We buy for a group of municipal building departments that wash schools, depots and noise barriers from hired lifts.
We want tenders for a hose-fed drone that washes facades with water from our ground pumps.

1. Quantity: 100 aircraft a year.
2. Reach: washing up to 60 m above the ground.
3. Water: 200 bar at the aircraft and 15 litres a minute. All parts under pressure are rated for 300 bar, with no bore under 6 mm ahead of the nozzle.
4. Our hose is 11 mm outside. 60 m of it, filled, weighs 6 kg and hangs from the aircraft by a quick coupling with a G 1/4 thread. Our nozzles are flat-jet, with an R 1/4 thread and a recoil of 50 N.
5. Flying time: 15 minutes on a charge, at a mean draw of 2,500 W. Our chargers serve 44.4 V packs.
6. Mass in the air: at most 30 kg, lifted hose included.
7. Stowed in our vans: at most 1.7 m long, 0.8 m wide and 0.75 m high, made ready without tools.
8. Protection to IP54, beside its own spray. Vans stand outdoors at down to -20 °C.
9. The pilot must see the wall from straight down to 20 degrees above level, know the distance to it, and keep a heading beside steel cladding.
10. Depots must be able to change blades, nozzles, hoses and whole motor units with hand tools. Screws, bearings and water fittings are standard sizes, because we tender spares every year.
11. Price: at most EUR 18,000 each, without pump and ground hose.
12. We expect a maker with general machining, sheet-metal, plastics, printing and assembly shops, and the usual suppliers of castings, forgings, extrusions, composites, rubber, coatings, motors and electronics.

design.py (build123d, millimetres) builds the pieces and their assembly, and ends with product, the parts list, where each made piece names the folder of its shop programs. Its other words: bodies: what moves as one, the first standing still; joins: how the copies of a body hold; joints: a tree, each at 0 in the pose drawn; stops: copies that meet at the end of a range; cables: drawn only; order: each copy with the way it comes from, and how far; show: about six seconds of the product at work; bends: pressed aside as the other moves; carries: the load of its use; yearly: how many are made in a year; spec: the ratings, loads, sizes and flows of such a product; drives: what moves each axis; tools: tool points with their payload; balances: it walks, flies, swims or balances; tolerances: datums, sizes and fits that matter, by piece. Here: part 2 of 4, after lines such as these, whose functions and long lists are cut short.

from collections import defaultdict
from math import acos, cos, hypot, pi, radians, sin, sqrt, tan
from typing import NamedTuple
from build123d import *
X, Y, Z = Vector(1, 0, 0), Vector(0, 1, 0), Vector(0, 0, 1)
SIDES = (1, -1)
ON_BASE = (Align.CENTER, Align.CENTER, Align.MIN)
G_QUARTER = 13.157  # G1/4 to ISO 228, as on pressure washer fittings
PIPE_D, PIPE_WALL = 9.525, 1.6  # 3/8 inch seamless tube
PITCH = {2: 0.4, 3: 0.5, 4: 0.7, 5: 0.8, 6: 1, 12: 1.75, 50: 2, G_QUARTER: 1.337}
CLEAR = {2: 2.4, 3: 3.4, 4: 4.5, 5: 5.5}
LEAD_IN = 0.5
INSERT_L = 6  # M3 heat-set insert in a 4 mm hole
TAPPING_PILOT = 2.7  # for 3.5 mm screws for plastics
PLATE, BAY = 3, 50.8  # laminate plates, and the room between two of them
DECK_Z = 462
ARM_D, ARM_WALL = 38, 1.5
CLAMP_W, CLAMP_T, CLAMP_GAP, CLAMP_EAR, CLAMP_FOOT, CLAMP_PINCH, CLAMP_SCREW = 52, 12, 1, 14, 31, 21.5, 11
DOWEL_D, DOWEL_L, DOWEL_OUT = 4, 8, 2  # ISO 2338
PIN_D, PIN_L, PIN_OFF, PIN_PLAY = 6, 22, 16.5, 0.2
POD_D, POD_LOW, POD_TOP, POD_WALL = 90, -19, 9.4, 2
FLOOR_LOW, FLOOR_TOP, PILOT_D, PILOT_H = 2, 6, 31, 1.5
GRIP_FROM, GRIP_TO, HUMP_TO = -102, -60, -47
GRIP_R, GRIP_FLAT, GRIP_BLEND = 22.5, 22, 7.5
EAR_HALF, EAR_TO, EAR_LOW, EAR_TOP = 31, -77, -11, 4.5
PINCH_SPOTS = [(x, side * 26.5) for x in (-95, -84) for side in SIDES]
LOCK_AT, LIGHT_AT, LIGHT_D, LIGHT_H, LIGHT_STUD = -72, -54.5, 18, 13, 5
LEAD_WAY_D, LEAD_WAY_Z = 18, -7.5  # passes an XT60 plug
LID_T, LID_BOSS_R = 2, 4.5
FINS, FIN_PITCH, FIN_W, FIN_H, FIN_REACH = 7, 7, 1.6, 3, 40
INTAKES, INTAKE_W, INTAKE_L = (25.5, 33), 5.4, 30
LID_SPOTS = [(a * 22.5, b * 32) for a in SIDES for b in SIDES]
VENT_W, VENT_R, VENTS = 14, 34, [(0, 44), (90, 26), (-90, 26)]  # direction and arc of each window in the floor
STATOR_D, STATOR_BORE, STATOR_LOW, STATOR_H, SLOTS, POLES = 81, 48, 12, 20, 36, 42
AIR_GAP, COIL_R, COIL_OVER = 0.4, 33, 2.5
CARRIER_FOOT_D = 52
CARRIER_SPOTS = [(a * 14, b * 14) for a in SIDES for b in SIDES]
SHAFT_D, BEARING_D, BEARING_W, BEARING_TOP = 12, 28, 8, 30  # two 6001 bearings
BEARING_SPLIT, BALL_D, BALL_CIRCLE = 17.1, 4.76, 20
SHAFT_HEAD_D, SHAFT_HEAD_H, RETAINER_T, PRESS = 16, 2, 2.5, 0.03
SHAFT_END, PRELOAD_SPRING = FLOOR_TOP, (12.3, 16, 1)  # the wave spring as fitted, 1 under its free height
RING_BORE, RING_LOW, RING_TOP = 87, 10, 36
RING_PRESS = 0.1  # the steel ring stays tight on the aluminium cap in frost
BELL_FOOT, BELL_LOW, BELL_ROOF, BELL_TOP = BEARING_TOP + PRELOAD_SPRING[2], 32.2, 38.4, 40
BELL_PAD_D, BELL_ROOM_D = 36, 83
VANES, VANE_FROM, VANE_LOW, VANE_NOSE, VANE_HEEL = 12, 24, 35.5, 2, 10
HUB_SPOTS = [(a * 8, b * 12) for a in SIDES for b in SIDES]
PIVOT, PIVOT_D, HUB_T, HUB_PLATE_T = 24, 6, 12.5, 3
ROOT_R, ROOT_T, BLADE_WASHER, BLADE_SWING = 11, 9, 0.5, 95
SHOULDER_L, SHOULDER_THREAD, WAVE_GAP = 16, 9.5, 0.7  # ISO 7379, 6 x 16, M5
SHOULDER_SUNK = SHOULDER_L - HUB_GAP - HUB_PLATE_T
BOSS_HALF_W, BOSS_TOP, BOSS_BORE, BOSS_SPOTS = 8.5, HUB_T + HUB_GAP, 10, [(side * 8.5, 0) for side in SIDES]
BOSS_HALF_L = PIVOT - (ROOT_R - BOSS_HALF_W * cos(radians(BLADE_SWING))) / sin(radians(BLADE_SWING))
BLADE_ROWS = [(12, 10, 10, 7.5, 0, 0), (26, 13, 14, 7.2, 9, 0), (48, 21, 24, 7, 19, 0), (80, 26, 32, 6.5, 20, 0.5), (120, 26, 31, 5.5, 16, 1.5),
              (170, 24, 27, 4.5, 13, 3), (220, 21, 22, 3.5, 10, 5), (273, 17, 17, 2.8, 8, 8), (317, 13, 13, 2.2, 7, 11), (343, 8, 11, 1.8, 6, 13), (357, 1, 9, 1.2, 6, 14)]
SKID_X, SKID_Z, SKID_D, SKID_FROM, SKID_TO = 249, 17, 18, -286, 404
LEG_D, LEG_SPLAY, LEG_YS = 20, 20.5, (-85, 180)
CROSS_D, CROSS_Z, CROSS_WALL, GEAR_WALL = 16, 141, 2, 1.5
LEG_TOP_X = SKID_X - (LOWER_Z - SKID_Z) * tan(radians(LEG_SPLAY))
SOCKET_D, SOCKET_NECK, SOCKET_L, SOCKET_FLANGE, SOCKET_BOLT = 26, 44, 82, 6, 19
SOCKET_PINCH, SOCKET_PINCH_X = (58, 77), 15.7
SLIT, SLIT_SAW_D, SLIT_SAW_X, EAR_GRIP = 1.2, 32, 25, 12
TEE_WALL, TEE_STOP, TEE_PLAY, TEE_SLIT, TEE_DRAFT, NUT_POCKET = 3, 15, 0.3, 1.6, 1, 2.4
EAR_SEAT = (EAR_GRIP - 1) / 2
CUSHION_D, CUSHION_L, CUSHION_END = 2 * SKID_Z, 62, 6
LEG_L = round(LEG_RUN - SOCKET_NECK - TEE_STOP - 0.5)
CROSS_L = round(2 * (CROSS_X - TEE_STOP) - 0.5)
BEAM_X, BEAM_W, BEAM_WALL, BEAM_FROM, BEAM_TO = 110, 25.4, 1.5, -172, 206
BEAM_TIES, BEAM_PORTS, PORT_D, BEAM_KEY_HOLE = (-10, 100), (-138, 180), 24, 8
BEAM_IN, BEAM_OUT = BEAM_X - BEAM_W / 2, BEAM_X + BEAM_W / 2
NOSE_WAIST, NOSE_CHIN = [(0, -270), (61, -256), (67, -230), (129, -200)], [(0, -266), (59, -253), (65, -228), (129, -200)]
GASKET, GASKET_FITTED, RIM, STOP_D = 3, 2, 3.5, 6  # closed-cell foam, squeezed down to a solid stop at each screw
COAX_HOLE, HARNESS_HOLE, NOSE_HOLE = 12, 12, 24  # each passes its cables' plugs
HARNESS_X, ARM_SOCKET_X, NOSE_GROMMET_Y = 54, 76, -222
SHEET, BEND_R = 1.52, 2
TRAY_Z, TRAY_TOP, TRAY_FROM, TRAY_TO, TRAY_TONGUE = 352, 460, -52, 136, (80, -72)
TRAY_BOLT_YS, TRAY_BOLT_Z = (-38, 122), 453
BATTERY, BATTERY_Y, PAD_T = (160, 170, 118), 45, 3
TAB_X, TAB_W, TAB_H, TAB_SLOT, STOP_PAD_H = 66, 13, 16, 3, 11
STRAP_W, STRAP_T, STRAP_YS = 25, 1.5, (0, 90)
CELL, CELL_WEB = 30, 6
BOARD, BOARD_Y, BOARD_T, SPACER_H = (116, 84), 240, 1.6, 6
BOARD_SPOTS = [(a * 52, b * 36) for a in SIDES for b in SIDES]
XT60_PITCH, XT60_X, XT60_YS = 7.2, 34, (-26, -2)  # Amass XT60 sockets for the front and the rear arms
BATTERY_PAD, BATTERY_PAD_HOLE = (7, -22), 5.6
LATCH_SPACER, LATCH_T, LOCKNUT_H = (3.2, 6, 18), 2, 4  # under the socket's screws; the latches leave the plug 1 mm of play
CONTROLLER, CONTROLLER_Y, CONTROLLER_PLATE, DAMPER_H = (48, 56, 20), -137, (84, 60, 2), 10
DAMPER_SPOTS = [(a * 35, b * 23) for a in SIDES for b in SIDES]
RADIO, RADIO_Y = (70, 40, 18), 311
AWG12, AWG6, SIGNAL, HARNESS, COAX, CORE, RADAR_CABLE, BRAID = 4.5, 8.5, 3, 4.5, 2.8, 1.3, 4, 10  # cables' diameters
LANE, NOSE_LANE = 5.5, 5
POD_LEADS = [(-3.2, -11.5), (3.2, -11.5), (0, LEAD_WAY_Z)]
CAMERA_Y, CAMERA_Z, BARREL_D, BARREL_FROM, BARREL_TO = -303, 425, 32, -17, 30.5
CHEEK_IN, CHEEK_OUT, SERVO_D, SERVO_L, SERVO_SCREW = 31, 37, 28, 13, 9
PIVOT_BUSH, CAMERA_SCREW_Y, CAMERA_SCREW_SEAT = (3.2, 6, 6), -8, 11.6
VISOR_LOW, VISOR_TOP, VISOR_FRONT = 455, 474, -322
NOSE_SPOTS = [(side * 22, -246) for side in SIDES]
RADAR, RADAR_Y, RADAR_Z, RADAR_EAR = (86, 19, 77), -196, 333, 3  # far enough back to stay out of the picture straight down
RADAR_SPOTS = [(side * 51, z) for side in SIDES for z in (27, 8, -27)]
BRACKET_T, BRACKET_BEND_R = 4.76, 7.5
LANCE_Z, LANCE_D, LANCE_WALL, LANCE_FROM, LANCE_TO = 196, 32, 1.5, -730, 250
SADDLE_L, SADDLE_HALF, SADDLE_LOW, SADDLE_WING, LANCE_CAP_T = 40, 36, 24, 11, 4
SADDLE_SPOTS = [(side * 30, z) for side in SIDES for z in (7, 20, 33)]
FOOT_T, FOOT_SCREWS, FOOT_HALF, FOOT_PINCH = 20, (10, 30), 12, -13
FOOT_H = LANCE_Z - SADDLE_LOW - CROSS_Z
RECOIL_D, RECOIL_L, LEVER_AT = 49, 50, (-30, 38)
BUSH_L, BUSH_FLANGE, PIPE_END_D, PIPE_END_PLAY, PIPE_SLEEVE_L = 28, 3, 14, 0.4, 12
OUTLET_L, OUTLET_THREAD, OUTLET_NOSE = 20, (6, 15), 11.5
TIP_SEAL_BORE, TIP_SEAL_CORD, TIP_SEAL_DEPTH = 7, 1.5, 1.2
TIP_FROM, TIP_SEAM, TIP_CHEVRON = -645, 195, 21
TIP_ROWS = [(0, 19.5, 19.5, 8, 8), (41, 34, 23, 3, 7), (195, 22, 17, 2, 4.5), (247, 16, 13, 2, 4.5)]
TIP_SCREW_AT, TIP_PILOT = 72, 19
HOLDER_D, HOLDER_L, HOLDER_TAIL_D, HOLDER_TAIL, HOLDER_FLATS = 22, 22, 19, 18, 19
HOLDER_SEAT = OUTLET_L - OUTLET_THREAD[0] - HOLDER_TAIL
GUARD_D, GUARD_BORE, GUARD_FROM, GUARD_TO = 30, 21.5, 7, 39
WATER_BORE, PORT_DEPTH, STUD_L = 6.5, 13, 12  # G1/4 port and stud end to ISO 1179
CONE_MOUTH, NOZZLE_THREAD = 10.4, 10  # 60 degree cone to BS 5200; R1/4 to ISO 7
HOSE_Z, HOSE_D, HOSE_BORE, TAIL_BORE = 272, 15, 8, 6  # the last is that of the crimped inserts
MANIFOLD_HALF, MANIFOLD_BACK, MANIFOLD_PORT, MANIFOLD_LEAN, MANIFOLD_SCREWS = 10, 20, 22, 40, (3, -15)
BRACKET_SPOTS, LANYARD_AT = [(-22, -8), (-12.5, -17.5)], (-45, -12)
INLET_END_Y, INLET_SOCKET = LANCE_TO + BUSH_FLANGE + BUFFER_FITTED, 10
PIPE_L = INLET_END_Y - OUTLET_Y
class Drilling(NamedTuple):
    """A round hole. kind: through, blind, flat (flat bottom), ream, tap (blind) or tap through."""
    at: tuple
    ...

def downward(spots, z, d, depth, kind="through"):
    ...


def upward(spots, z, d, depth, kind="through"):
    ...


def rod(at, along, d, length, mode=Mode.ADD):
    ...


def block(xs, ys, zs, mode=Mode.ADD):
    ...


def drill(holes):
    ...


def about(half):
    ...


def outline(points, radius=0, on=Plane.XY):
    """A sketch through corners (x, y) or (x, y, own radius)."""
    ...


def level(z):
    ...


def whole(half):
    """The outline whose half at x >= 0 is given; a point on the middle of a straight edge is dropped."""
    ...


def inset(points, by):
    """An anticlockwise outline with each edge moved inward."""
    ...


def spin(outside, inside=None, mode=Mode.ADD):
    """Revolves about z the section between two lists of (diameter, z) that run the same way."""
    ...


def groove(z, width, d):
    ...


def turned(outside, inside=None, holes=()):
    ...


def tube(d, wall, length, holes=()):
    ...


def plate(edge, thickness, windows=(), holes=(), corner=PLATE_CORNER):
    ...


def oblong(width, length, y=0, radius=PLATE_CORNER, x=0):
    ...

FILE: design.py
# ================================================================ drive unit
def half_shell(r, flat, ear_half, ear, blend, side, on):
    """Section of half a tube clamp without its bore: a round back, blended into two flat ears."""
    with BuildSketch(on) as sketch:
        Circle(r)
        Rectangle(2 * ear_half, 2 * ear)
        fillet([v for v in sketch.vertices() if abs(abs(v.Y) - ear) < 0.01 and abs(v.X) < r], blend)
        with Locations((0, side * (flat + CLAMP_GAP / 2) / 2)):
            Rectangle(4 * ear_half, flat - CLAMP_GAP / 2, mode=Mode.INTERSECT)
    return sketch.sketch


MOUNT_TOP_HOLES = downward(PINCH_SPOTS, -CLAMP_GAP / 2, 3, 8, "tap") + downward(CARRIER_SPOTS, FLOOR_TOP, CLEAR[4], FLOOR_TOP - FLOOR_LOW)
MOUNT_LOW_HOLES = upward(LID_SPOTS, POD_LOW, 3, 7, "tap") + upward([(LIGHT_AT, 0)], -GRIP_FLAT, 6, 9, "tap")
MOUNT_END_HOLES = [Drilling((GRIP_TO, 0, LEAD_WAY_Z), X, LEAD_WAY_D, 20)]


def make_motor_mount():
    """Cup for the speed controller, floor for the motor and lower half of the tube clamp."""
    with BuildPart() as part:
        with BuildSketch(level(POD_LOW)) as plan:
            Circle(POD_D / 2)
            Rectangle(-HUMP_TO, 2 * GRIP_R, align=(Align.MAX, Align.CENTER))
            fillet(plan.vertices().filter_by_position(Axis.X, HUMP_TO + 1, 0), GRIP_BLEND)
        extrude(amount=POD_TOP - POD_LOW)
        extrude(half_shell(GRIP_R, GRIP_FLAT, EAR_HALF, -EAR_LOW, GRIP_BLEND, -1, Plane.YZ.offset(GRIP_FROM)), HUMP_TO - GRIP_FROM)
        with BuildSketch(Plane.YZ.offset(GRIP_TO)):
            Circle(GRIP_R)
            Rectangle(POD_D, 2 * GRIP_FLAT, mode=Mode.INTERSECT)
        extrude(amount=HUMP_TO - GRIP_TO)
        for side in SIDES:
            extrude(outline([(EAR_TO, side * 40), (EAR_TO, side * GRIP_R, GRIP_BLEND), (HUMP_TO, side * GRIP_R), (HUMP_TO, side * 40)]), -GRIP_R, mode=Mode.SUBTRACT)
        rod((GRIP_FROM, 0, 0), X, ARM_D, GRIP_TO - GRIP_FROM, Mode.SUBTRACT)
        rod((0, 0, FLOOR_TOP), Z, POD_D - 2 * POD_WALL, POD_TOP - FLOOR_TOP, Mode.SUBTRACT)
        with BuildSketch(level(POD_LOW)) as room:
            Circle(POD_D / 2 - POD_WALL)
            with Locations(*LID_SPOTS):
                Circle(LID_BOSS_R, mode=Mode.SUBTRACT)
            fillet([v for v in room.vertices() if abs(v.Y) > 1 and hypot(v.X, v.Y) > POD_D / 2 - POD_WALL - 0.01], 5)
        extrude(amount=FLOOR_LOW - POD_LOW, mode=Mode.SUBTRACT)
        rod((0, 0, FLOOR_LOW), Z, PILOT_D, FLOOR_TOP - FLOOR_LOW, Mode.SUBTRACT)
        with BuildSketch(level(FLOOR_LOW)):
            for way, arc in VENTS:
                SlotArc(Edge.make_circle(VENT_R, start_angle=way - arc / 2, end_angle=way + arc / 2), VENT_W)
        extrude(amount=FLOOR_TOP - FLOOR_LOW, dir=Z, mode=Mode.SUBTRACT)
        drill(MOUNT_TOP_HOLES + MOUNT_LOW_HOLES + MOUNT_END_HOLES)
    return part.part


MOUNT_CAP_HOLES = (downward(PINCH_SPOTS, EAR_TOP + 3, 6.5, 3.5, "flat") + downward(PINCH_SPOTS, EAR_TOP - 0.5, CLEAR[3], EAR_TOP - 1)
                   + downward([(LOCK_AT, 0)], GRIP_FLAT, 3, 3.5, "tap through"))


def make_mount_cap():
    with BuildPart() as part:
        extrude(half_shell(GRIP_R, GRIP_FLAT, EAR_HALF, EAR_TOP, GRIP_BLEND, 1, Plane.YZ.offset(GRIP_FROM)), GRIP_TO - GRIP_FROM - 0.3)
        rod((GRIP_FROM, 0, 0), X, ARM_D, GRIP_TO - GRIP_FROM, Mode.SUBTRACT)
        drill(MOUNT_CAP_HOLES)
    return part.part


LID_HOLES = upward(LID_SPOTS, -LID_T, CLEAR[3], LID_T)


def make_pod_lid():
    """Closes the mount from below. Its fins cool the speed controller; its slots let the motor's air in and water out."""
    with BuildPart() as part:
        with BuildSketch():
            Circle(POD_D / 2)
            with Locations(*[(0, side * y) for side in SIDES for y in INTAKES]):
                SlotOverall(INTAKE_L, INTAKE_W, mode=Mode.SUBTRACT)
        extrude(amount=-LID_T)
        with BuildSketch(level(-LID_T)):
            for y in ((k - FINS // 2) * FIN_PITCH for k in range(FINS)):
                with Locations((0, y)):
                    SlotOverall(2 * sqrt(FIN_REACH ** 2 - y ** 2), FIN_W)
        extrude(amount=-FIN_H)
        drill(LID_HOLES)
    return part.part


CARRIER_LOW = FLOOR_TOP - PILOT_H
CARRIER_OUT = [(PILOT_D - 0.7, CARRIER_LOW), (PILOT_D - 0.1, CARRIER_LOW + 0.3), (PILOT_D - 0.1, FLOOR_TOP), (CARRIER_FOOT_D, FLOOR_TOP), (CARRIER_FOOT_D, STATOR_LOW),
               (STATOR_BORE - 0.06, STATOR_LOW), (STATOR_BORE - 0.06, BEARING_TOP - LEAD_IN), (STATOR_BORE - 1, BEARING_TOP)]
BEARING_SEAT, SHAFT_SEAT = BEARING_D - 0.015, SHAFT_D - 0.01  # N7 and g6: the unbalance turns with the shaft, so the outer rings are tight and the inner ones slide
CARRIER_IN = [(BEARING_D + 0.6, CARRIER_LOW), (BEARING_SEAT, CARRIER_LOW + 0.3), (BEARING_SEAT, FLOOR_TOP + BEARING_W), (BEARING_D - 4, FLOOR_TOP + BEARING_W),
              (BEARING_D - 4, BEARING_TOP - BEARING_W), (BEARING_SEAT, BEARING_TOP - BEARING_W), (BEARING_SEAT, BEARING_TOP - LEAD_IN), (BEARING_D + 1, BEARING_TOP)]
CARRIER_HOLES = (upward(CARRIER_SPOTS, FLOOR_TOP, 4, 9.5, "tap")
                 + downward([(19 * cos(radians(a)), 19 * sin(radians(a))) for k in range(0, 360, 90) for a in (k - 13, k + 13)], BEARING_TOP, 6, 19, "blind"))


def make_stator_carrier():
    return turned(CARRIER_OUT, CARRIER_IN, CARRIER_HOLES)


BELL_OUT = [(SHAFT_HEAD_D, BELL_FOOT), (SHAFT_HEAD_D, BELL_LOW), (RING_BORE - 0.6, BELL_LOW), (RING_BORE + RING_PRESS, BELL_LOW + LEAD_IN),
            (RING_BORE + RING_PRESS, RING_TOP), (POD_D, RING_TOP), (POD_D, BELL_TOP - 0.7), (POD_D - 3, BELL_TOP)]
BELL_IN = [(SHAFT_D + 0.6, BELL_FOOT), (SHAFT_D, BELL_FOOT + 0.3), (SHAFT_D, BELL_TOP - LEAD_IN), (SHAFT_D + 1, BELL_TOP)]
BELL_HOLES = downward(HUB_SPOTS, BELL_TOP, 3, BELL_TOP - BELL_LOW, "tap through")


def make_bell_cap():
    """Its vanes draw air up through the windings and throw it out under the rim; their heels are pressed into the rotor ring."""
    vane = outline([(VANE_FROM, -VANE_NOSE / 2), (POD_D / 2 + 1, -VANE_HEEL / 2), (POD_D / 2 + 1, VANE_HEEL / 2), (VANE_FROM, VANE_NOSE / 2)])
    with BuildPart() as part:
        spin(BELL_OUT, BELL_IN)
        spin([(BELL_ROOM_D, BELL_LOW), (BELL_ROOM_D, VANE_LOW)], [(BELL_PAD_D, BELL_LOW), (BELL_PAD_D, VANE_LOW)], Mode.SUBTRACT)
        with BuildSketch(level(BELL_LOW)):
            Circle(POD_D)
            Circle(BELL_PAD_D / 2, mode=Mode.SUBTRACT)
            with PolarLocations(0, VANES):
                add(vane, mode=Mode.SUBTRACT)
        extrude(amount=BELL_ROOF - BELL_LOW, mode=Mode.SUBTRACT)
        drill(BELL_HOLES)
    return part.part


RING_OUT = [(POD_D - 0.8, RING_LOW), (POD_D, RING_LOW + 0.4), (POD_D, RING_TOP - 0.4), (POD_D - 0.8, RING_TOP)]
RING_IN = [(RING_BORE + 0.8, RING_LOW), (RING_BORE, RING_LOW + 0.4), (RING_BORE, RING_TOP)]


def make_rotor_ring():
    """Steel band that closes the magnets' flux."""
    return turned(RING_OUT, RING_IN)


SHAFT_OUT = [(SHAFT_D - 1, SHAFT_END), (SHAFT_SEAT, SHAFT_END + LEAD_IN), (SHAFT_SEAT, BEARING_TOP + 0.5), (SHAFT_D + PRESS, BEARING_TOP + 1.5), (SHAFT_D + PRESS, BELL_TOP),
             (SHAFT_HEAD_D - 0.1, BELL_TOP), (SHAFT_HEAD_D - 0.1, BELL_TOP + SHAFT_HEAD_H - LEAD_IN), (SHAFT_HEAD_D - 1.1, BELL_TOP + SHAFT_HEAD_H)]
SHAFT_HOLES = upward([(0, 0)], SHAFT_END, 5, 10, "tap")


def make_motor_shaft():
    """The thrust hangs on its head, which also centres the hub, and goes through the retainer into the lower bearing."""
    return turned(SHAFT_OUT, holes=SHAFT_HOLES)


RETAINER_OUT = [(SHAFT_HEAD_D, 0), (SHAFT_HEAD_D, RETAINER_T - 0.3), (SHAFT_HEAD_D - 0.6, RETAINER_T)]


def make_shaft_retainer():
    return turned(RETAINER_OUT, [(CLEAR[5], 0), (CLEAR[5], RETAINER_T)])


PIVOT_SPOTS = [(side * PIVOT, 0) for side in SIDES]
HUB_HOLES = (downward(HUB_SPOTS, HUB_T, CLEAR[3], HUB_T) + downward(PIVOT_SPOTS, HUB_T, 5, HUB_T, "tap through")
             + downward([(0, 0)], BOSS_TOP, BOSS_BORE, BOSS_TOP) + downward(BOSS_SPOTS, BOSS_TOP, 3, 8, "tap"))
SHOULDER_SEATS = downward(PIVOT_SPOTS, HUB_T, PIVOT_D, SHOULDER_SUNK, "flat")


def make_propeller_hub():
    """The blade bolts' shoulders are sunk in it, so that no thread takes the blades' pull; the boss stops their swing."""
    with BuildPart() as part:
        with BuildSketch() as plan:
            SlotCenterToCenter(2 * PIVOT, 2 * ROOT_R)
            Circle(19)
            fillet([v for v in plan.vertices() if abs(v.X) < PIVOT - 1], 6)
        extrude(amount=HUB_T)
        block(about(BOSS_HALF_L), about(BOSS_HALF_W), (HUB_T, BOSS_TOP))
        drill(HUB_HOLES + SHOULDER_SEATS + upward([(0, 0)], 0, SHAFT_HEAD_D, SHAFT_HEAD_H + 0.3))
    return part.part


HUB_PLATE_HOLES = (downward(PIVOT_SPOTS, HUB_PLATE_T, PIVOT_D, HUB_PLATE_T, "ream") + downward(BOSS_SPOTS, HUB_PLATE_T, CLEAR[3], HUB_PLATE_T)
                   + downward([(0, 0)], HUB_PLATE_T, 8, HUB_PLATE_T))


def make_hub_plate():
    """Screwed down on the hub's boss; it ties the tops of the blade bolts, which so work in double shear."""
    with BuildPart() as part:
        with BuildSketch() as plan:
            Rectangle(2 * PIVOT, 2 * BOSS_HALF_W)
            with Locations(*PIVOT_SPOTS):
                Circle(ROOT_R)
            fillet([v for v in plan.vertices() if abs(v.X) < PIVOT - 1], 8)
        extrude(amount=HUB_PLATE_T)
        drill(HUB_PLATE_HOLES)
    return part.part


# ================================================================ landing gear
def on_flange(out, up):
    """A point of the leg socket, whose z is the leg's axis, from level and plumb distances."""
    splay = radians(LEG_SPLAY)
    return out * cos(splay) + up * sin(splay), up * cos(splay) - out * sin(splay)


PLUMB = Vector(on_flange(0, -1)[0], 0, on_flange(0, -1)[1])
SOCKET_BOLT_HOLES = [Drilling((on_flange(BEAM_X - LEG_TOP_X, 0)[0], side * SOCKET_BOLT, on_flange(BEAM_X - LEG_TOP_X, 0)[1]), PLUMB, CLEAR[4], SOCKET_FLANGE) for side in SIDES]
SOCKET_PINCH_HOLES = [hole for z in SOCKET_PINCH for hole in (Drilling((SOCKET_PINCH_X, -SOCKET_D / 2, -z), Y, 8, SOCKET_D / 2 - EAR_SEAT, "flat"),
                                                              Drilling((SOCKET_PINCH_X, -EAR_GRIP / 2, -z), Y, CLEAR[3], (EAR_GRIP - SLIT) / 2),
                                                              Drilling((SOCKET_PINCH_X, 0, -z), Y, 3, EAR_GRIP / 2 + 1, "tap through"))]


def make_leg_socket():
    r, rib, ear, corner = SOCKET_D / 2, 15, 20.5, 3.3
    flange = [on_flange(-16, -SOCKET_FLANGE), on_flange(-16, 0), on_flange(34, 0), on_flange(34, -SOCKET_FLANGE)]
    ears = [(rib, -SOCKET_NECK + 2, corner), (rib, -49, corner), (ear, -54, corner), (ear, -62, corner), (rib + 1, -67.5, corner), (ear, -73, corner), (ear, -SOCKET_L, corner)]
    with BuildPart() as part:
        extrude(outline([*flange, *ears, (-r, -SOCKET_L), (-r, -SOCKET_NECK + 2, corner)], on=Plane.XZ), r, both=True)
        extrude(outline(flange, on=Plane.XZ), SOCKET_BOLT + 6, both=True)
        with BuildSketch(mode=Mode.PRIVATE) as barrel:
            Circle(r - 0.2)
            Rectangle(ear + 1, EAR_GRIP, align=(Align.MIN, Align.CENTER))
            fillet(barrel.vertices().filter_by_position(Axis.X, 1, r), 6)
        with BuildSketch(level(-SOCKET_L)):
            Rectangle(60, 60)
            add(barrel.sketch, mode=Mode.SUBTRACT)
        extrude(amount=SOCKET_L - SOCKET_NECK, mode=Mode.SUBTRACT)
        spin([(LEG_D + 1, -SOCKET_L), (LEG_D, -SOCKET_L + LEAD_IN), (LEG_D, -SOCKET_NECK)], mode=Mode.SUBTRACT)
        with BuildSketch(Plane.XZ):
            SlotCenterPoint((SLIT_SAW_X, -SOCKET_L), (SLIT_SAW_X, -SOCKET_PINCH[0]), SLIT_SAW_D)
        extrude(amount=SLIT / 2, both=True, mode=Mode.SUBTRACT)
        for side in SIDES:
            extrude(outline([(-10, -7), (24, -20), (11, -39), (-9, -39)], 3.5, Plane.XZ.offset(side * 2)), side * r, mode=Mode.SUBTRACT)
        drill(SOCKET_BOLT_HOLES + SOCKET_PINCH_HOLES)
    return part.part


class Tee(NamedTuple):
    """A fitting of glass-filled nylon that grips one tube (the run, along z) and the end of another (the branch, toward x)."""
    run: float
    run_l: float
    branch: float
    branch_l: float
    lean: float
    ears_at: float
    back_ears: tuple = ()

    @property
    def branch_way(self):
        return X.rotate(Axis.Y, self.lean)

    @property
    def ears(self):
        return [*[Vector(self.ears_at, 0, side * (self.branch / 2 + TEE_WALL + 3)).rotate(Axis.Y, self.lean) for side in SIDES], *self.back_ears]


SKID_TEE, CROSS_TEE = Tee(SKID_D, 46, LEG_D, 42, 0, 20), Tee(LEG_D, 42, CROSS_D, 44, -LEG_SPLAY, 38, (Vector(-15.5, 0, 6),))


def tee_outside(size):
    """A tee without its bores, drafted both ways from the plane of its tubes."""
    run_d = size.run + 2 * TEE_WALL + 3 * (size.branch > size.run)
    roots = [*[size.branch_way * size.ears_at] * 2, *[Z * ear.Z for ear in size.back_ears]]
    with BuildPart() as part:
        for start, way, d, length in ((Z * -size.run_l / 2, Z, run_d, size.run_l), (Vector(), size.branch_way, size.branch + 2 * TEE_WALL, size.branch_l)):
            across, end = way.cross(Y) * d, start + way * length
            with BuildPart():
                rod(start, way, d, length)
                extrude(outline([(p.X, p.Z) for p in (start - across, end - across, end + across, start + across)], on=Plane.XZ), d, both=True, taper=TEE_DRAFT, mode=Mode.INTERSECT)
        for height in (EAR_SEAT, -EAR_SEAT - NUT_POCKET):
            for root, ear in zip(roots[1:], size.ears[1:]):
                with BuildSketch(Plane.XZ):
                    middle = (root + ear) / 2 if ear in size.back_ears else root
                    SlotCenterPoint((middle.X, middle.Z), (ear.X, ear.Z), 10)
                extrude(amount=height, taper=TEE_DRAFT)
        drill([Drilling(ear + Y * EAR_GRIP / 2, -Y, CLEAR[3], EAR_GRIP) for ear in size.ears])
        with BuildSketch(*[Plane(ear + Y * EAR_SEAT, z_dir=Y) for ear in size.ears]):
            RegularPolygon(2.85, 6, major_radius=False)
        extrude(amount=EAR_GRIP, mode=Mode.SUBTRACT)
    return part.part


def skid_bore(side, beyond):
    """Half of the skid's bore, with its lead-in. It has no play, so that the screws close it before the leg's."""
    half = SKID_TEE.run_l / 2
    return turned([(d, side * z) for d, z in ((SKID_D, 0), (SKID_D, half - 1), (SKID_D + 1, half - LEAD_IN), (SKID_D + 1, half + beyond))])


def leg_bore(beyond):
    """The leg's bore in the skid tee, with its shoulder, and the slit."""
    end = SKID_TEE.branch_l + beyond
    with BuildPart() as part:
        rod(X * TEE_STOP, X, LEG_D + TEE_PLAY, end - TEE_STOP)
        rod((0, 0, 0), X, LEG_D - 4, TEE_STOP)
        block((0, end), about(TEE_SLIT / 2), about(SKID_TEE.run_l / 2 + 1))
    return part.part


def make_skid_tee():
    with BuildPart() as part:
        add(tee_outside(SKID_TEE))
        add([*[skid_bore(side, 1) for side in SIDES], leg_bore(1)], mode=Mode.SUBTRACT)
    return part.part


def make_cross_tee_half(side):
    """The shell under the screws' heads (-1) or the nuts (1); three screws draw the two together on the leg and the cross tube."""
    way = CROSS_TEE.branch_way
    with BuildPart() as part:
        add(tee_outside(CROSS_TEE))
        split(bisect_by=Plane(Y * side * TEE_SLIT / 2, z_dir=Y * side))
        drill([Drilling(Z * CROSS_TEE.run_l, -Z, LEG_D, 2 * CROSS_TEE.run_l), Drilling(way * TEE_STOP, way, CROSS_D, CROSS_TEE.branch_l), Drilling((0, 0, 0), way, CROSS_D - 3, TEE_STOP)])
    return part.part


def make_leg():
    return tube(LEG_D, GEAR_WALL, LEG_L)


def make_skid():
    return tube(SKID_D, GEAR_WALL, SKID_TO - SKID_FROM)


def make_cross_tube():
    return tube(CROSS_D, CROSS_WALL, CROSS_L)


CUSHION_OUT = [(CUSHION_D - 4, 0, 5), (CUSHION_D, 10), *[point for z in (16, 25, 34, 43) for point in ((CUSHION_D, z - 1.5), (CUSHION_D - 2, z), (CUSHION_D, z + 1.5))],
               (CUSHION_D, 50), (CUSHION_D - 7, CUSHION_L, 2)]
CUSHION_BORE = SKID_D - 0.4


def make_skid_cushion():
    with BuildPart() as part:
        spin(CUSHION_OUT)
        rod((0, 0, CUSHION_END), Z, CUSHION_BORE, CUSHION_L, Mode.SUBTRACT)
    return part.part


# ================================================================ battery tray, sensors and boards
STRAP_SLOTS = [(side * (BATTERY[0] + STRAP_T) / 2, y) for side in SIDES for y in STRAP_YS]
TRAY_WINDOWS = [(y, TRAY_Z + 36) for y in (-14, 42, 98)]
TRAY_WINDOW = (42, 36, 8)
TAB_ROOT = BATTERY[1] / 2 + GASKET_FITTED - BEND_R
TABS = [Pos(side * TAB_X, BATTERY_Y + end * TAB_ROOT) * Rot(Z=90 - 90 * end) for side in SIDES for end in SIDES]  # where each stop's bend begins, y outward
HONEYCOMB = [Vector((k + row % 2 / 2) * (CELL + CELL_WEB), -48 + row * (CELL + CELL_WEB) * cos(radians(30))) for row in range(6) for k in range(-1 - row % 2, 2)]
TRAY_CELLS = [cell for cell in HONEYCOMB if all((cell - tab.position).length > CELL for tab in TABS)]


def tray_floor(half):
    """The tray's floor out to x = half: honeycomb, strap slots, the tongue in front and the gaps that the stops leave."""
    tongue, front = TRAY_TONGUE
    gap = outline(whole([(TAB_W / 2, 0), (TAB_W / 2, -SHEET), (TAB_W / 2 + TAB_SLOT, -SHEET), (TAB_W / 2 + TAB_SLOT, TAB_H + TAB_SLOT + 2)]))
    with BuildSketch() as sketch:
        add(outline(whole([(tongue, front, 8), (tongue, TRAY_FROM, 3), (half, TRAY_FROM), (half, TRAY_TO)])))
        with Locations(*TRAY_CELLS):
            RegularPolygon(CELL / 2, 6, major_radius=False, rotation=30, mode=Mode.SUBTRACT)
        with Locations(*STRAP_SLOTS):
            SlotCenterToCenter(STRAP_W, 3, rotation=90, mode=Mode.SUBTRACT)
        with Locations(*TABS):
            add(gap, mode=Mode.SUBTRACT)
    return sketch.sketch


def make_battery_tray():
    """Four tabs, bent up from its floor, stop the battery fore and aft."""
    flat, high, inner = BEAM_IN - SHEET - BEND_R - 1, TRAY_TOP - TRAY_Z, BEAM_IN - SHEET
    with BuildPart() as part:
        extrude(tray_floor(flat), SHEET)
        for side in SIDES:
            section = [(flat, 0), (BEAM_IN, 0, BEND_R + SHEET), (BEAM_IN, high), (inner, high), (inner, SHEET, BEND_R), (flat, SHEET)]
            extrude(outline([(side * x, *rest) for x, *rest in section], on=Plane.XZ.offset(-TRAY_TO)), TRAY_TO - TRAY_FROM)
        stop = [(-1, 0), (BEND_R + SHEET, 0, BEND_R + SHEET), (BEND_R + SHEET, TAB_H), (BEND_R, TAB_H), (BEND_R, SHEET, BEND_R), (-1, SHEET)]
        for tab in TABS:
            extrude(outline(stop, on=Plane(tab * Plane.YZ.location)), TAB_W / 2, both=True)
        with BuildSketch(Plane.YZ):
            with Locations(*[(y, z - TRAY_Z) for y, z in TRAY_WINDOWS]):
                RectangleRounded(*TRAY_WINDOW)
            with Locations(*[(y, TRAY_BOLT_Z - TRAY_Z) for y in TRAY_BOLT_YS]):
                Circle(CLEAR[4] / 2)
        extrude(amount=BEAM_X, both=True, mode=Mode.SUBTRACT)
    return part.part


def make_battery_pad():
    """Keeps the battery off the tray's edges, and from sliding."""
    width, length, _ = BATTERY
    return plate(oblong(width, length - 4, radius=4), PAD_T)


def make_stop_pad():
    return plate(oblong(TAB_W, STOP_PAD_H, radius=1), GASKET)


def make_plug_latch():
    """Turns on a socket screw; its short end lies under the battery plug, its long end is for the finger."""
    return plate(oblong(24, 10, radius=4, x=2), LATCH_T, holes=upward([(0, 0)], 0, CLEAR[3], LATCH_T))


def make_controller_plate():
    width, length, thickness = CONTROLLER_PLATE
    return plate(oblong(width, length, radius=6), thickness, holes=CONTROLLER_HOLES)


CONTROLLER_HOLES = downward(DAMPER_SPOTS, CONTROLLER_PLATE[2], CLEAR[3], CONTROLLER_PLATE[2])
BOARD_CORNER, BOARD_HOLE = 4, 3.2


def make_power_board():
    pins = [(side * XT60_X, y + k * XT60_PITCH / 2) for side in SIDES for y in XT60_YS for k in SIDES]
    leads = [(side * BATTERY_PAD[0], BATTERY_PAD[1]) for side in SIDES]
    holes = upward(BOARD_SPOTS, 0, BOARD_HOLE, BOARD_T) + upward(pins, 0, 4.5, BOARD_T) + upward(leads, 0, BATTERY_PAD_HOLE, BOARD_T)
    return plate(oblong(*BOARD, radius=BOARD_CORNER), BOARD_T, holes=holes)


def make_camera_visor():
    """Faceted peak under the nose; its two cheeks carry the camera. The origin lies on the tilt axis."""
    low, deck, top = (z - CAMERA_Z for z in (VISOR_LOW, DECK_Z, VISOR_TOP))
    front, back, cheek = VISOR_FRONT - CAMERA_Y, NOSE_SPOTS[0][1] + 8 - CAMERA_Y, CHEEK_OUT - CHEEK_IN
    brim = whole([(0, front - 3), (34, front), (46, 26), (46, back)])
    crown = whole([(0, front + 8), (27, front + 14), (39, 28), (39, back)])
    with BuildPart() as part:
        loft([outline(brim, on=level(low)), outline(brim, on=level(top - 7)), outline(crown, on=level(top))], ruled=True)
        extrude(outline(whole([(x, y - CAMERA_Y - 1.5) for x, y in NOSE_CHIN[:2]] + [(60, back + 1)]), on=level(deck)), top, mode=Mode.SUBTRACT)
        for side in SIDES:
            extrude(outline([(-17, low), (-17, -18, 12), (17, -18, 12), (17, low)], on=Plane.YZ.offset(side * CHEEK_IN)), side * cheek)
        block(about(CHEEK_IN), (-17, -13), (19, low))
        block(about(CHEEK_IN - 1), (-12, 20), (low, top - 7), Mode.SUBTRACT)
        drill(downward([(x, y - CAMERA_Y) for x, y in NOSE_SPOTS], deck, CLEAR[4], deck - low))
        drill([Drilling((CHEEK_OUT, 0, 0), -X, PIVOT_BUSH[1] + 0.4, cheek), *[Drilling((-CHEEK_OUT, 0, k * SERVO_SCREW), X, CLEAR[3], cheek) for k in SIDES]])
    return part.part


CAMERA_SIZE, CAMERA_BACK, CAMERA_FACE, SPLINE_D, SPLINE_FLAT = 19, 6, -16, 6, 2.2


def make_camera_barrel():
    """Turns about x with the camera in its square snout; the servo's flatted shaft drives it."""
    half = CAMERA_SIZE / 2 + 0.1
    with BuildPart() as part:
        rod((BARREL_FROM, 0, 0), X, BARREL_D, BARREL_TO - BARREL_FROM)
        chamfer(part.edges().filter_by(GeomType.CIRCLE), 1)
        extrude(outline(oblong(25, 25, radius=3), on=Plane.XZ), 1 - CAMERA_FACE)
        block(about(half), (CAMERA_FACE - 1, CAMERA_BACK), about(half), Mode.SUBTRACT)
        drill([Drilling((0, 0, 0), Y, 8, BARREL_D), Drilling((BARREL_TO, 0, 0), -X, 4, INSERT_L + 2), Drilling((BARREL_FROM, 0, 0), X, SPLINE_D + 0.1, 5)])
        for side in SIDES:
            seat = (side * CAMERA_SCREW_SEAT, CAMERA_SCREW_Y, 0)
            drill([Drilling(seat, X * -side, CLEAR[2], 3), Drilling(seat, X * side, 4.4, BARREL_TO)])
        block((BARREL_FROM, BARREL_FROM + 5), about(3), (SPLINE_FLAT, 4))
    return part.part


STRUT_IN, STRUT_OUT, BRACKET_REACH = 18.5, 31.5, 60
BRACKET_TOP = VISOR_LOW - RADAR_Z


def radar_plate(top, on=Plane.XY):
    """The upright of the radar bracket, as far as top: a fork behind the radar's ears, hung on two struts."""
    with BuildSketch(on) as sketch:
        add(outline(whole([(44, 27, 8), (44, -34, 4), (58, -34, 4), (58, 34, 5), (STRUT_OUT, 44, 5), (STRUT_OUT, top)])))
        add(outline(whole([(STRUT_IN, 38), (STRUT_IN, BRACKET_TOP - 26)]), 4), mode=Mode.SUBTRACT)
        with Locations(*RADAR_SPOTS):
            Circle(CLEAR[3] / 2, mode=Mode.SUBTRACT)
    return sketch.sketch


def make_radar_bracket():
    """Its flange runs forward to the visor's screws, with a hole for the cables from the nose grommet."""
    top, under, knee = BRACKET_TOP, BRACKET_TOP - BRACKET_T, BRACKET_TOP - 14
    flange = [(BRACKET_T, knee), (BRACKET_T, top, BRACKET_BEND_R + BRACKET_T), (-BRACKET_REACH, top), (-BRACKET_REACH, under), (0, under, BRACKET_BEND_R), (0, knee)]
    with BuildPart() as part:
        extrude(radar_plate(knee, Plane.XZ), -BRACKET_T)
        extrude(outline(flange, on=Plane.YZ), STRUT_OUT, both=True)
        drill(downward([(x, y - RADAR_Y) for x, y in NOSE_SPOTS], top, CLEAR[4], BRACKET_T) + downward([(0, NOSE_GROMMET_Y - RADAR_Y)], top, NOSE_HOLE, BRACKET_T))
    return part.part


# ================================================================ lance
FOOT_LOW = FOOT_PINCH - 5

FOOT_HOLES = [*[Drilling((x, FOOT_H, 0), -Y, 4, 10, "tap") for x in FOOT_SCREWS], Drilling((-FOOT_HALF, FOOT_PINCH, 0), X, CLEAR[4], 2 * FOOT_HALF)]


def make_lance_foot():
    """Pinches a cross tube and carries a saddle."""
    with BuildPart() as part:
        extrude(outline([(-FOOT_HALF, FOOT_LOW, 1), (FOOT_HALF, FOOT_LOW, 1), (FOOT_HALF, -4, 6), (SADDLE_L - 2, 16, 4), (SADDLE_L - 2, FOOT_H), (2, FOOT_H), (-FOOT_HALF, 8, 8)]),
                FOOT_T / 2, both=True)
        rod(Z * -FOOT_T / 2, Z, CROSS_D, FOOT_T, Mode.SUBTRACT)
        block(about(SLIT / 2), (FOOT_LOW, 0), about(FOOT_T), Mode.SUBTRACT)
        drill(FOOT_HOLES)
    return part.part


SADDLE_SEAT = SADDLE_LOW - 3.5
SADDLE_TOP_HOLES = [*[Drilling((x, -CLAMP_GAP / 2, z), -Y, 4, 8.5, "tap") for x, z in SADDLE_SPOTS],
                    *[Drilling((0, 1 - LANCE_D / 2, z), -Y, 8, SADDLE_SEAT + 1 - LANCE_D / 2, "flat") for z in FOOT_SCREWS],
                    *[Drilling((0, -SADDLE_SEAT, z), -Y, CLEAR[4], SADDLE_LOW - SADDLE_SEAT) for z in FOOT_SCREWS]]
SADDLE_END_HOLES = upward(BRACKET_SPOTS, 0, 4, 9, "tap")


def make_lance_saddle():
    with BuildPart() as part:
        extrude(outline(whole([(FOOT_HALF, -SADDLE_LOW, 4), (SADDLE_HALF, -SADDLE_WING - 2, 3), (SADDLE_HALF, -CLAMP_GAP / 2)])), SADDLE_L)
        rod((0, 0, 0), Z, LANCE_D, SADDLE_L, Mode.SUBTRACT)
        drill(SADDLE_TOP_HOLES + SADDLE_END_HOLES)
    return part.part


LANCE_CAP_TOP = LANCE_CAP_T + CLAMP_GAP / 2
LANCE_CAP_HOLES = [Drilling((x, LANCE_CAP_TOP, z), -Y, CLEAR[4], LANCE_CAP_T) for x, z in SADDLE_SPOTS]


def make_lance_cap():
    with BuildPart() as part:
        extrude(half_shell(LANCE_D / 2 + 3.5, LANCE_D, SADDLE_HALF, LANCE_CAP_TOP, GRIP_BLEND, 1, Plane.XY), SADDLE_L)
        rod((0, 0, 0), Z, LANCE_D, SADDLE_L, Mode.SUBTRACT)
        drill(LANCE_CAP_HOLES)
    return part.part


RECOIL_LUG, RECOIL_PLAY, RECOIL_SLIT = 9, 0.2, 2.4


def make_recoil_collar():
    """Pinched on the lance by a lever; it passes the jet's recoil into the front saddle."""
    y, z = LEVER_AT
    bore = LANCE_D + RECOIL_PLAY
    with BuildPart() as part:
        spin([(RECOIL_D - 4, 0), (RECOIL_D, 3), (RECOIL_D, RECOIL_L - 4), (RECOIL_D - 6, RECOIL_L)])
        extrude(outline([(-20, z - 26), (y - 7, z - 7, 4), (y - 7, z + 7, 4), (-20, z + 7)], on=Plane.YZ.offset(RECOIL_LUG)), -2 * RECOIL_LUG - NUT_POCKET)
        with BuildSketch(Plane((-RECOIL_LUG, y, z), x_dir=Z, z_dir=-X)):
            RegularPolygon(4.15, 6, major_radius=False)
        extrude(amount=NUT_POCKET, mode=Mode.SUBTRACT)
        spin([(bore + 1, 0), (bore, LEAD_IN), (bore, RECOIL_L)], mode=Mode.SUBTRACT)
        block(about(RECOIL_SLIT / 2), (-RECOIL_D, 0), (0, RECOIL_L), Mode.SUBTRACT)
        drill([Drilling((RECOIL_LUG, y, z), -X, CLEAR[5], 2 * RECOIL_LUG)])
    return part.part


TIP_TUBE = TIP_FROM - LANCE_FROM
LANCE_HOLES = [Drilling((0, -LANCE_D / 2, LANCE_TO - TIP_FROM + TIP_SCREW_AT), Y, 3.9, LANCE_WALL + 1)]


def make_lance_tube():
    return tube(LANCE_D, LANCE_WALL, LANCE_TO - LANCE_FROM, LANCE_HOLES)


BUSH_D = LANCE_D - 2 * LANCE_WALL - 0.4
BUSH_OUT = [(BUSH_D - 2, -BUSH_L), (BUSH_D, 1 - BUSH_L), (BUSH_D, 0), (LANCE_D - 0.2, 0), (LANCE_D - 0.2, BUSH_FLANGE - 1.5), (LANCE_D - 3.2, BUSH_FLANGE)]
BUSH_BORE = PIPE_END_D + PIPE_END_PLAY
BUSH_IN = [(BUSH_BORE + 4, -BUSH_L), (BUSH_BORE, 2 - BUSH_L), (BUSH_BORE, BUSH_FLANGE - LEAD_IN), (BUSH_BORE + 1, BUSH_FLANGE)]
BUSH_HOLES = [Drilling((0, -BUSH_D / 2, TIP_SCREW_AT - TIP_TUBE), Y, TAPPING_PILOT, 8.3, "blind")]


def make_centring_bush():
    return turned(BUSH_OUT, BUSH_IN, BUSH_HOLES)


def make_pressure_pipe():
    return tube(PIPE_D, PIPE_WALL, PIPE_L)


INLET_FLANGE, INLET_L, INLET_FLATS = 8, 22, 19
WELD_SOCKET = [(PIPE_END_D - 1, -INLET_SOCKET), (PIPE_END_D, LEAD_IN - INLET_SOCKET)]
INLET_OUT = [*WELD_SOCKET, (PIPE_END_D, 0), (22, 0), (22, INLET_FLANGE), (G_QUARTER, INLET_FLANGE), (G_QUARTER, INLET_L - 0.8), (G_QUARTER - 1.6, INLET_L)]
INLET_IN = [(9.6, -INLET_SOCKET), (9.6, 0), (WATER_BORE, 0), (WATER_BORE, INLET_L - (CONE_MOUTH - WATER_BORE) / 2 / tan(radians(30))), (CONE_MOUTH, INLET_L)]
INLET_RELIEF = (INLET_FLANGE, 3, 11)


def spanner_flats(across, zs):
    for side in SIDES:
        block((side * across / 2, side * across), about(across), zs, Mode.SUBTRACT)


def make_inlet_end():
    """TIG-welded on the pipe; the hose's G1/4 swivel nut draws its nose into the cone."""
    with BuildPart() as part:
        spin(INLET_OUT, INLET_IN)
        groove(*INLET_RELIEF)
        spanner_flats(INLET_FLATS, (2, INLET_FLANGE))
    return part.part


OUTLET_RELIEF = (OUTLET_THREAD[0] - INLET_RELIEF[1], *INLET_RELIEF[1:])
OUTLET_OUT = [*WELD_SOCKET, (PIPE_END_D, OUTLET_RELIEF[0]), (G_QUARTER, OUTLET_RELIEF[0]), (G_QUARTER, OUTLET_THREAD[1] - 0.8), (OUTLET_NOSE, OUTLET_THREAD[1]), (OUTLET_NOSE, OUTLET_L)]
OUTLET_IN = [*INLET_IN[:3], (WATER_BORE, OUTLET_L)]


def make_outlet_end():
    """TIG-welded on the pipe; G1/4, with a flat nose that seats in the nozzle holder."""
    with BuildPart() as part:
        spin(OUTLET_OUT, OUTLET_IN)
        groove(*OUTLET_RELIEF)
    return part.part


HOLDER_OUT = [(HOLDER_TAIL_D - 1, -HOLDER_TAIL), (HOLDER_TAIL_D, LEAD_IN - HOLDER_TAIL), (HOLDER_TAIL_D, 0), (HOLDER_D, 0), (HOLDER_D, HOLDER_L - LEAD_IN), (HOLDER_D - 1, HOLDER_L)]
TIP_SEAL_D = TIP_SEAL_BORE + 2 * TIP_SEAL_CORD
HOLDER_IN = [(TIP_SEAL_D, -HOLDER_TAIL), (TIP_SEAL_D, HOLDER_SEAT + TIP_SEAL_DEPTH), (WATER_BORE, HOLDER_SEAT + TIP_SEAL_DEPTH), (WATER_BORE, HOLDER_L)]
HOLDER_HOLES = (upward([(0, 0)], -HOLDER_TAIL, G_QUARTER, HOLDER_TAIL + HOLDER_SEAT - 2 * PITCH[G_QUARTER], "tap")
                + downward([(0, 0)], HOLDER_L, G_QUARTER, PORT_DEPTH, "tap"))


def make_nozzle_holder():
    """Screws on the outlet end until that seats metal to metal, round a face O-ring; G1/4 for the nozzle."""
    with BuildPart() as part:
        spin(HOLDER_OUT, HOLDER_IN)
        drill(HOLDER_HOLES)
        spanner_flats(HOLDER_FLATS, (1, GUARD_FROM))  # the shoulder stays whole
    return part.part


def tip_body(mode):
    """The faceted tip, behind (SUBTRACT) or ahead of (INTERSECT) its chevron seam."""
    slope = TIP_CHEVRON / TIP_ROWS[2][2]
    with BuildPart() as part:
        loft([outline(whole([(ridge, -h), (w, -flat), (w, flat), (ridge, h)]), on=level(z)) for z, w, h, flat, ridge in TIP_ROWS], ruled=True)
        extrude(outline(whole([(2, TIP_SEAM), (15, TIP_SEAM - 16 * slope), (30, TIP_SEAM - 16 * slope), (30, 260)]), on=Plane.YZ), 40, both=True, mode=mode)
    return part.part


TIP_SCREW_SEAT = 19.5


def make_tip_sleeve():
    (z0, w0, h0, *_), (z1, _, h1, *_) = TIP_ROWS[1:3]
    bore, seat = LANCE_D + 0.2, TIP_TUBE + BUSH_FLANGE
    with BuildPart() as part:
        add(tip_body(Mode.SUBTRACT))
        spin([(TIP_PILOT, TIP_SEAM - TIP_CHEVRON), (TIP_PILOT, TIP_SEAM + 5), (TIP_PILOT - 2, TIP_SEAM + 6)])
        spin([(bore + 1, 0), (bore, LEAD_IN), (bore, seat - 1.7), (bore - 3.4, seat), (BUSH_BORE + 0.2, seat + 60), (BUSH_BORE + 0.2, TIP_SEAM + 6)], mode=Mode.SUBTRACT)
        for side in SIDES:
            rod((side * 2.4, h0 + 0.2, z0 - 2), Vector(0, h1 - h0, z1 - z0), 2, z1 - z0, Mode.SUBTRACT)
            rod((side * (w0 - 11), 9, z0 - 5), Y, 6, 12, Mode.SUBTRACT)
        drill([Drilling((0, -TIP_SCREW_SEAT, TIP_SCREW_AT), Y, 3.9, 6), Drilling((0, -TIP_SCREW_SEAT, TIP_SCREW_AT), -Y, 7.5, 6)])
    return part.part


def make_tip_taper():
    with BuildPart() as part:
        add(tip_body(Mode.INTERSECT))
        drill(downward([(0, 0)], TIP_ROWS[-1][0], HOLDER_TAIL_D + 0.3, 90))  # one bore for the holder's tail and the sleeve's pilot
    return part.part


def make_nozzle_guard():
    """Its mouth takes the 14 mm socket that changes the nozzle."""
    with BuildPart() as part:
        spin([(GUARD_D - 3, GUARD_FROM), (GUARD_D, GUARD_FROM + 5), (GUARD_D, GUARD_TO - 12), (GUARD_D - 3, GUARD_TO)],
             [(HOLDER_D + 1, GUARD_FROM), (HOLDER_D + 0.1, GUARD_FROM + LEAD_IN), (HOLDER_D + 0.1, HOLDER_L - LEAD_IN), (HOLDER_D - 2, HOLDER_L + 0.6),
              (HOLDER_D - 2, HOLDER_L + 1.6), (GUARD_BORE, HOLDER_L + 1.6), (GUARD_BORE, GUARD_TO)])
        with PolarLocations(GUARD_D / 2 + 0.9, 12):
            Cylinder(1.5, GUARD_TO, align=ON_BASE, mode=Mode.SUBTRACT)
    return part.part


MANIFOLD_HOLES = [Drilling((0, 0, -MANIFOLD_PORT), Z, G_QUARTER, PORT_DEPTH, "tap"), Drilling((0, 0, -MANIFOLD_PORT), Z, WATER_BORE, MANIFOLD_PORT + 3.5, "blind"),
                  Drilling((0, -MANIFOLD_PORT, 0), Y, G_QUARTER, PORT_DEPTH, "tap"), Drilling((0, -MANIFOLD_PORT, 0), Y, WATER_BORE + 0.5, MANIFOLD_PORT + 3.5, "blind"),
                  *downward([(0, y) for y in MANIFOLD_SCREWS], MANIFOLD_BACK, 4, 8.5, "tap")]


def make_manifold():
    """Elbow near the centre of mass, G1/4 both ways: the ground hose's coupling below, the whip hose behind."""
    with BuildPart() as part:
        extrude(outline(whole([(MANIFOLD_HALF, -MANIFOLD_PORT, 1), (MANIFOLD_HALF, MANIFOLD_HALF, 8)]), on=level(-MANIFOLD_PORT)), MANIFOLD_PORT + MANIFOLD_BACK)
        drill(MANIFOLD_HOLES)
    return part.part


MANIFOLD_SPOTS = [(y * sin(radians(MANIFOLD_LEAN)), HOSE_Z - LANCE_Z + y * cos(radians(MANIFOLD_LEAN))) for y in MANIFOLD_SCREWS]


def make_manifold_bracket():
    """Stands on the front saddle; its eye takes the hose's safety lanyard."""
    edge = [(-54, -25, 7), (-3, -25, 2), (-8, -15.5, 3), (-17, -7, 12), (-17, 26, 12), (14, 78, 8), (-4, 91, 8), (-42, 36, 20)]
    return plate(edge, BRACKET_T, holes=upward(BRACKET_SPOTS + MANIFOLD_SPOTS, 0, 4.8, BRACKET_T) + upward([LANYARD_AT], 0, 6, BRACKET_T))


# ================================================================ bought parts
def hexagon(across, z, height, mode=Mode.ADD):
    corner = across / sqrt(3)
    extrude(outline([(corner * cos(k * pi / 3), corner * sin(k * pi / 3)) for k in range(6)], on=level(z)), height, mode=mode)


def screw(d, length, head, key, key_depth):
    with BuildPart() as part:
        spin([(0.77 * d, -length), (d, 0.12 * d - length), (d, 0), *head])
        hexagon(key, head[-1][1], -key_depth, Mode.SUBTRACT)
    return part.part


def make_cap_screw(d, length):
    head, key = {2: (3.8, 1.5), 3: (5.5, 2.5), 4: (7, 3)}[d]  # ISO 4762
    return screw(d, length, [(head, 0), (head, 0.9 * d), (0.9 * head, d)], key, 0.55 * d)


def make_button_screw(d, length):
    head, high, key = 1.9 * d, 0.55 * d, {3: 2, 4: 2.5, 5: 3}[d]  # ISO 7380
    return screw(d, length, [(head, 0), (head, 0.15 * high), (0.8 * head, 0.6 * high), (0.43 * head, high)], key, 0.6 * high)


def make_tapping_screw():
    with BuildPart() as part:  # 3.5 x 13
        spin([(0.7, -13), (3.5, -10.2), (3.5, 0), (6.6, 0), (6.6, 1.7), (4.5, 2.9)])
        hexagon(2.5, 2.9, -1.5, Mode.SUBTRACT)
    return part.part


def make_locknut(d):
    across, body, high = {3: (5.5, 2.4, 4), 4: (7, 3.2, 5), 5: (8, 4.7, 6.2)}[d]  # ISO 10511
    with BuildPart() as part:
        hexagon(across, 0, body)
        spin([(0.94 * across, body), (0.8 * across, high)])
        rod((0, 0, 0), Z, d, high, Mode.SUBTRACT)
    return part.part


def make_insert():
    return turned([(4, -INSERT_L), (4, 0)], [(3, -INSERT_L), (3, 0)])


def make_hinge_pin():
    return turned([(PIN_D - 0.4, 0), (PIN_D + 0.01, 0.7), (PIN_D + 0.01, PIN_L - 0.7), (PIN_D - 0.4, PIN_L)])  # ISO 8734, m6


def make_dowel():
    return turned([(DOWEL_D - 0.4, 0), (DOWEL_D, 0.6), (DOWEL_D, DOWEL_L - 0.6), (DOWEL_D - 0.4, DOWEL_L)])


def make_washer(bore, d, thickness):
    return tube(d, (d - bore) / 2, thickness)


def ball_row(d, play):
    """A face of one bearing ring, with the balls drawn as one band in their groove."""
    half, over = (BALL_D + play) / 2, BALL_CIRCLE + BALL_D + play
    return [(d, 0), *[(across, BEARING_W / 2 + z) for across, z in ((d, -half), (over, -half), (over, half), (d, half))], (d, BEARING_W)]


def make_bearing_inner_ring():
    return turned(ball_row(BEARING_SPLIT, 0), [(SHAFT_D, 0), (SHAFT_D, BEARING_W)])


def make_bearing_outer_ring():
    return turned([(BEARING_D, 0), (BEARING_D, BEARING_W)], ball_row(BEARING_SPLIT + 0.2, 0.08))


def make_blade_bolt():
    shoulder = PIVOT_D - 0.03  # f9
    with BuildPart() as part:
        spin([(4, -SHOULDER_L - SHOULDER_THREAD), (5, LEAD_IN - SHOULDER_L - SHOULDER_THREAD), (5, -SHOULDER_L), (shoulder, -SHOULDER_L), (shoulder, 0), (10, 0), (10, 4), (9, 4.5)])
        hexagon(3, 4.5, -2.5, Mode.SUBTRACT)
    return part.part


def make_o_ring(bore, cord):
    with BuildPart() as part:
        Torus((bore + cord) / 2, cord / 2)
    return part.part


def make_grommet(hole, wall, leads):
    """Split sealing grommet, closed round its leads (x, diameter) once their plugs have passed the hole."""
    lip, high = hole + round(hole / 6), 1.2
    ways = [Drilling((x, 0, -high), Z, d, wall + 2 * high) for x, d in leads]
    return turned([(lip, -high), (lip, 0), (hole, 0), (hole, wall), (lip, wall), (lip, wall + high)], holes=ways)


def make_nose_grommet():
    """For the radar's round cable and the flat ones of camera and servo."""
    with BuildPart() as part:
        add(make_grommet(NOSE_HOLE, PLATE, [(NOSE_LANE, RADAR_CABLE)]))
        with BuildSketch():
            with Locations((0, 0), (-NOSE_LANE, 0)):
                SlotOverall(3 * CORE, CORE)
        extrude(amount=2 * PLATE, both=True, mode=Mode.SUBTRACT)
    return part.part


def make_blanking_plug():
    hole = BEAM_KEY_HOLE
    return turned([(hole - 1, -BEAM_WALL - 1.5), (hole + 1, -BEAM_WALL), (hole, -BEAM_WALL), (hole, 0), (hole + 3, 0), (hole + 2, 1)])


def make_lead_bush():
    """Split rubber bung that shuts the arm off from the ventilated pod; x points down."""
    length, flange, d = 4.8, 2, LEAD_WAY_D + 1.3
    ways = [Drilling((LEAD_WAY_Z - z, y, -length), Z, size, length + flange) for (y, z), size in zip(POD_LEADS, (AWG12, AWG12, SIGNAL))]
    return turned([(d - 2, -length), (d, 1.5 - length), (d, 0), (d + 0.6, 0), (d + 0.6, flange)], holes=ways)


def make_vent_edging():
    """Lines the vent in the pod's floor through which the phase leads pass."""
    way, arc = VENTS[0]
    with BuildPart() as part:
        for width, mode in ((VENT_W, Mode.ADD), (VENT_W - 2, Mode.SUBTRACT)):
            with BuildSketch(level(FLOOR_LOW)):
                SlotArc(Edge.make_circle(VENT_R, start_angle=way - arc / 2, end_angle=way + arc / 2), width)
            extrude(amount=FLOOR_TOP - FLOOR_LOW, dir=Z, mode=mode)
    return part.part


def make_stator():
    with BuildPart() as part:
        with BuildSketch():
            Circle(STATOR_D / 2)
            Circle(STATOR_BORE / 2, mode=Mode.SUBTRACT)
            with PolarLocations(STATOR_D / 2 - 6, SLOTS, start_angle=180 / SLOTS):
                Rectangle(13, 0.8, mode=Mode.SUBTRACT)
        extrude(amount=STATOR_H)
        with BuildSketch(level(-COIL_OVER)):
            with PolarLocations(COIL_R, SLOTS):
                Rectangle(10, 3.8)
        extrude(amount=STATOR_H + 2 * COIL_OVER)
    return part.part


def make_magnet_ring():
    with BuildPart() as part:
        with BuildSketch():
            Circle(RING_BORE / 2 - 0.03)
            Circle(STATOR_D / 2 + AIR_GAP, mode=Mode.SUBTRACT)
            with PolarLocations(STATOR_D / 2 + AIR_GAP, POLES):
                Rectangle(2.6, 0.8, mode=Mode.SUBTRACT)
        extrude(amount=STATOR_H)
    return part.part


def aerofoil(row, hand):
    out, ahead, behind, thickness, angle, rise = row
    chord, stations = ahead + behind, (0.02, 0.1, 0.3, 0.55, 0.8, 1)

    def point(t, side):
        half = 5 * thickness * (0.297 * sqrt(t) - 0.126 * t - 0.352 * t ** 2 + 0.284 * t ** 3 - 0.103 * t ** 4) + 0.25 * t
        camber = 0.12 * chord * t * (1 - t)
        flat = Vector(0, ahead - t * chord, camber + side * half).rotate(Axis.X, angle)
        return Vector(out, hand * flat.Y, rise + flat.Z)

    points = [*(point(t, 1) for t in reversed(stations)), point(0, 0), *(point(t, -1) for t in stations)]
    with BuildLine() as line:
        add(Edge.make_spline(points, parameters=[0, 2, 4.5, 7, 9, 10, 10.6, 11.2, 12.2, 14.2, 16.7, 19.2, 21.2]))
        Line(points[-1], points[0])
    return Face(line.wire())


def make_blade(hand):
    """Folding blade of fibre-filled nylon; hand 1 turns anticlockwise, seen from above."""
    with BuildPart() as part:
        loft([aerofoil(row, hand) for row in BLADE_ROWS])
        rod(Z * -ROOT_T / 2, Z, 2 * ROOT_R, ROOT_T)
        extrude(outline([(0, -ROOT_T / 2), (13, -ROOT_T / 2), (20, -2), (20, 2), (13, ROOT_T / 2), (0, ROOT_T / 2)], on=Plane.XZ), ROOT_R, both=True)
        drill(downward([(0, 0)], ROOT_T / 2, PIVOT_D + 0.1, ROOT_T))
    return part.part


def make_module(size, radius=3):
    """A cased or potted unit that stands on its base."""
    with BuildPart() as part:
        extrude(outline(oblong(*size[:2], radius=radius)), size[2])
        chamfer(part.edges().group_by(Axis.Z)[-1], radius / 3)
    return part.part


ESC, PHASE_PLUG, PHASE_AT = (58, 34, 11), (8, 20, 7), -20
PHASE_Z = ESC[2] + PHASE_PLUG[2] / 2
PHASE_KEY = whole([(9, -2.5), (9, 1), (7.5, 2.5)])


def make_speed_controller():
    """Its keyed phase socket lies at the end furthest from where the motor's leads come down."""
    length, width, high = PHASE_PLUG
    with BuildPart() as part:
        add(make_module(ESC))
        block((PHASE_AT - length + 1, PHASE_AT), about(width / 2), (ESC[2], ESC[2] + high))
        extrude(outline(PHASE_KEY, on=Plane((PHASE_AT, 0, PHASE_Z), x_dir=Y, z_dir=X)), -6, mode=Mode.SUBTRACT)
    return part.part


def make_phase_plug():
    length, width, high = PHASE_PLUG
    with BuildPart() as part:
        extrude(outline(oblong(width, high - 0.4)), length)
        extrude(outline(inset(PHASE_KEY, -PRESS / 2)), -5.5)
    return part.part


def make_radio():
    with BuildPart() as part:
        add(make_module(RADIO))
        for side in SIDES:
            rod((side * 24, -12, RADIO[2]), Z, 9, 16)
            rod((side * 24, -12, RADIO[2]), Z, 6, 108)
    return part.part
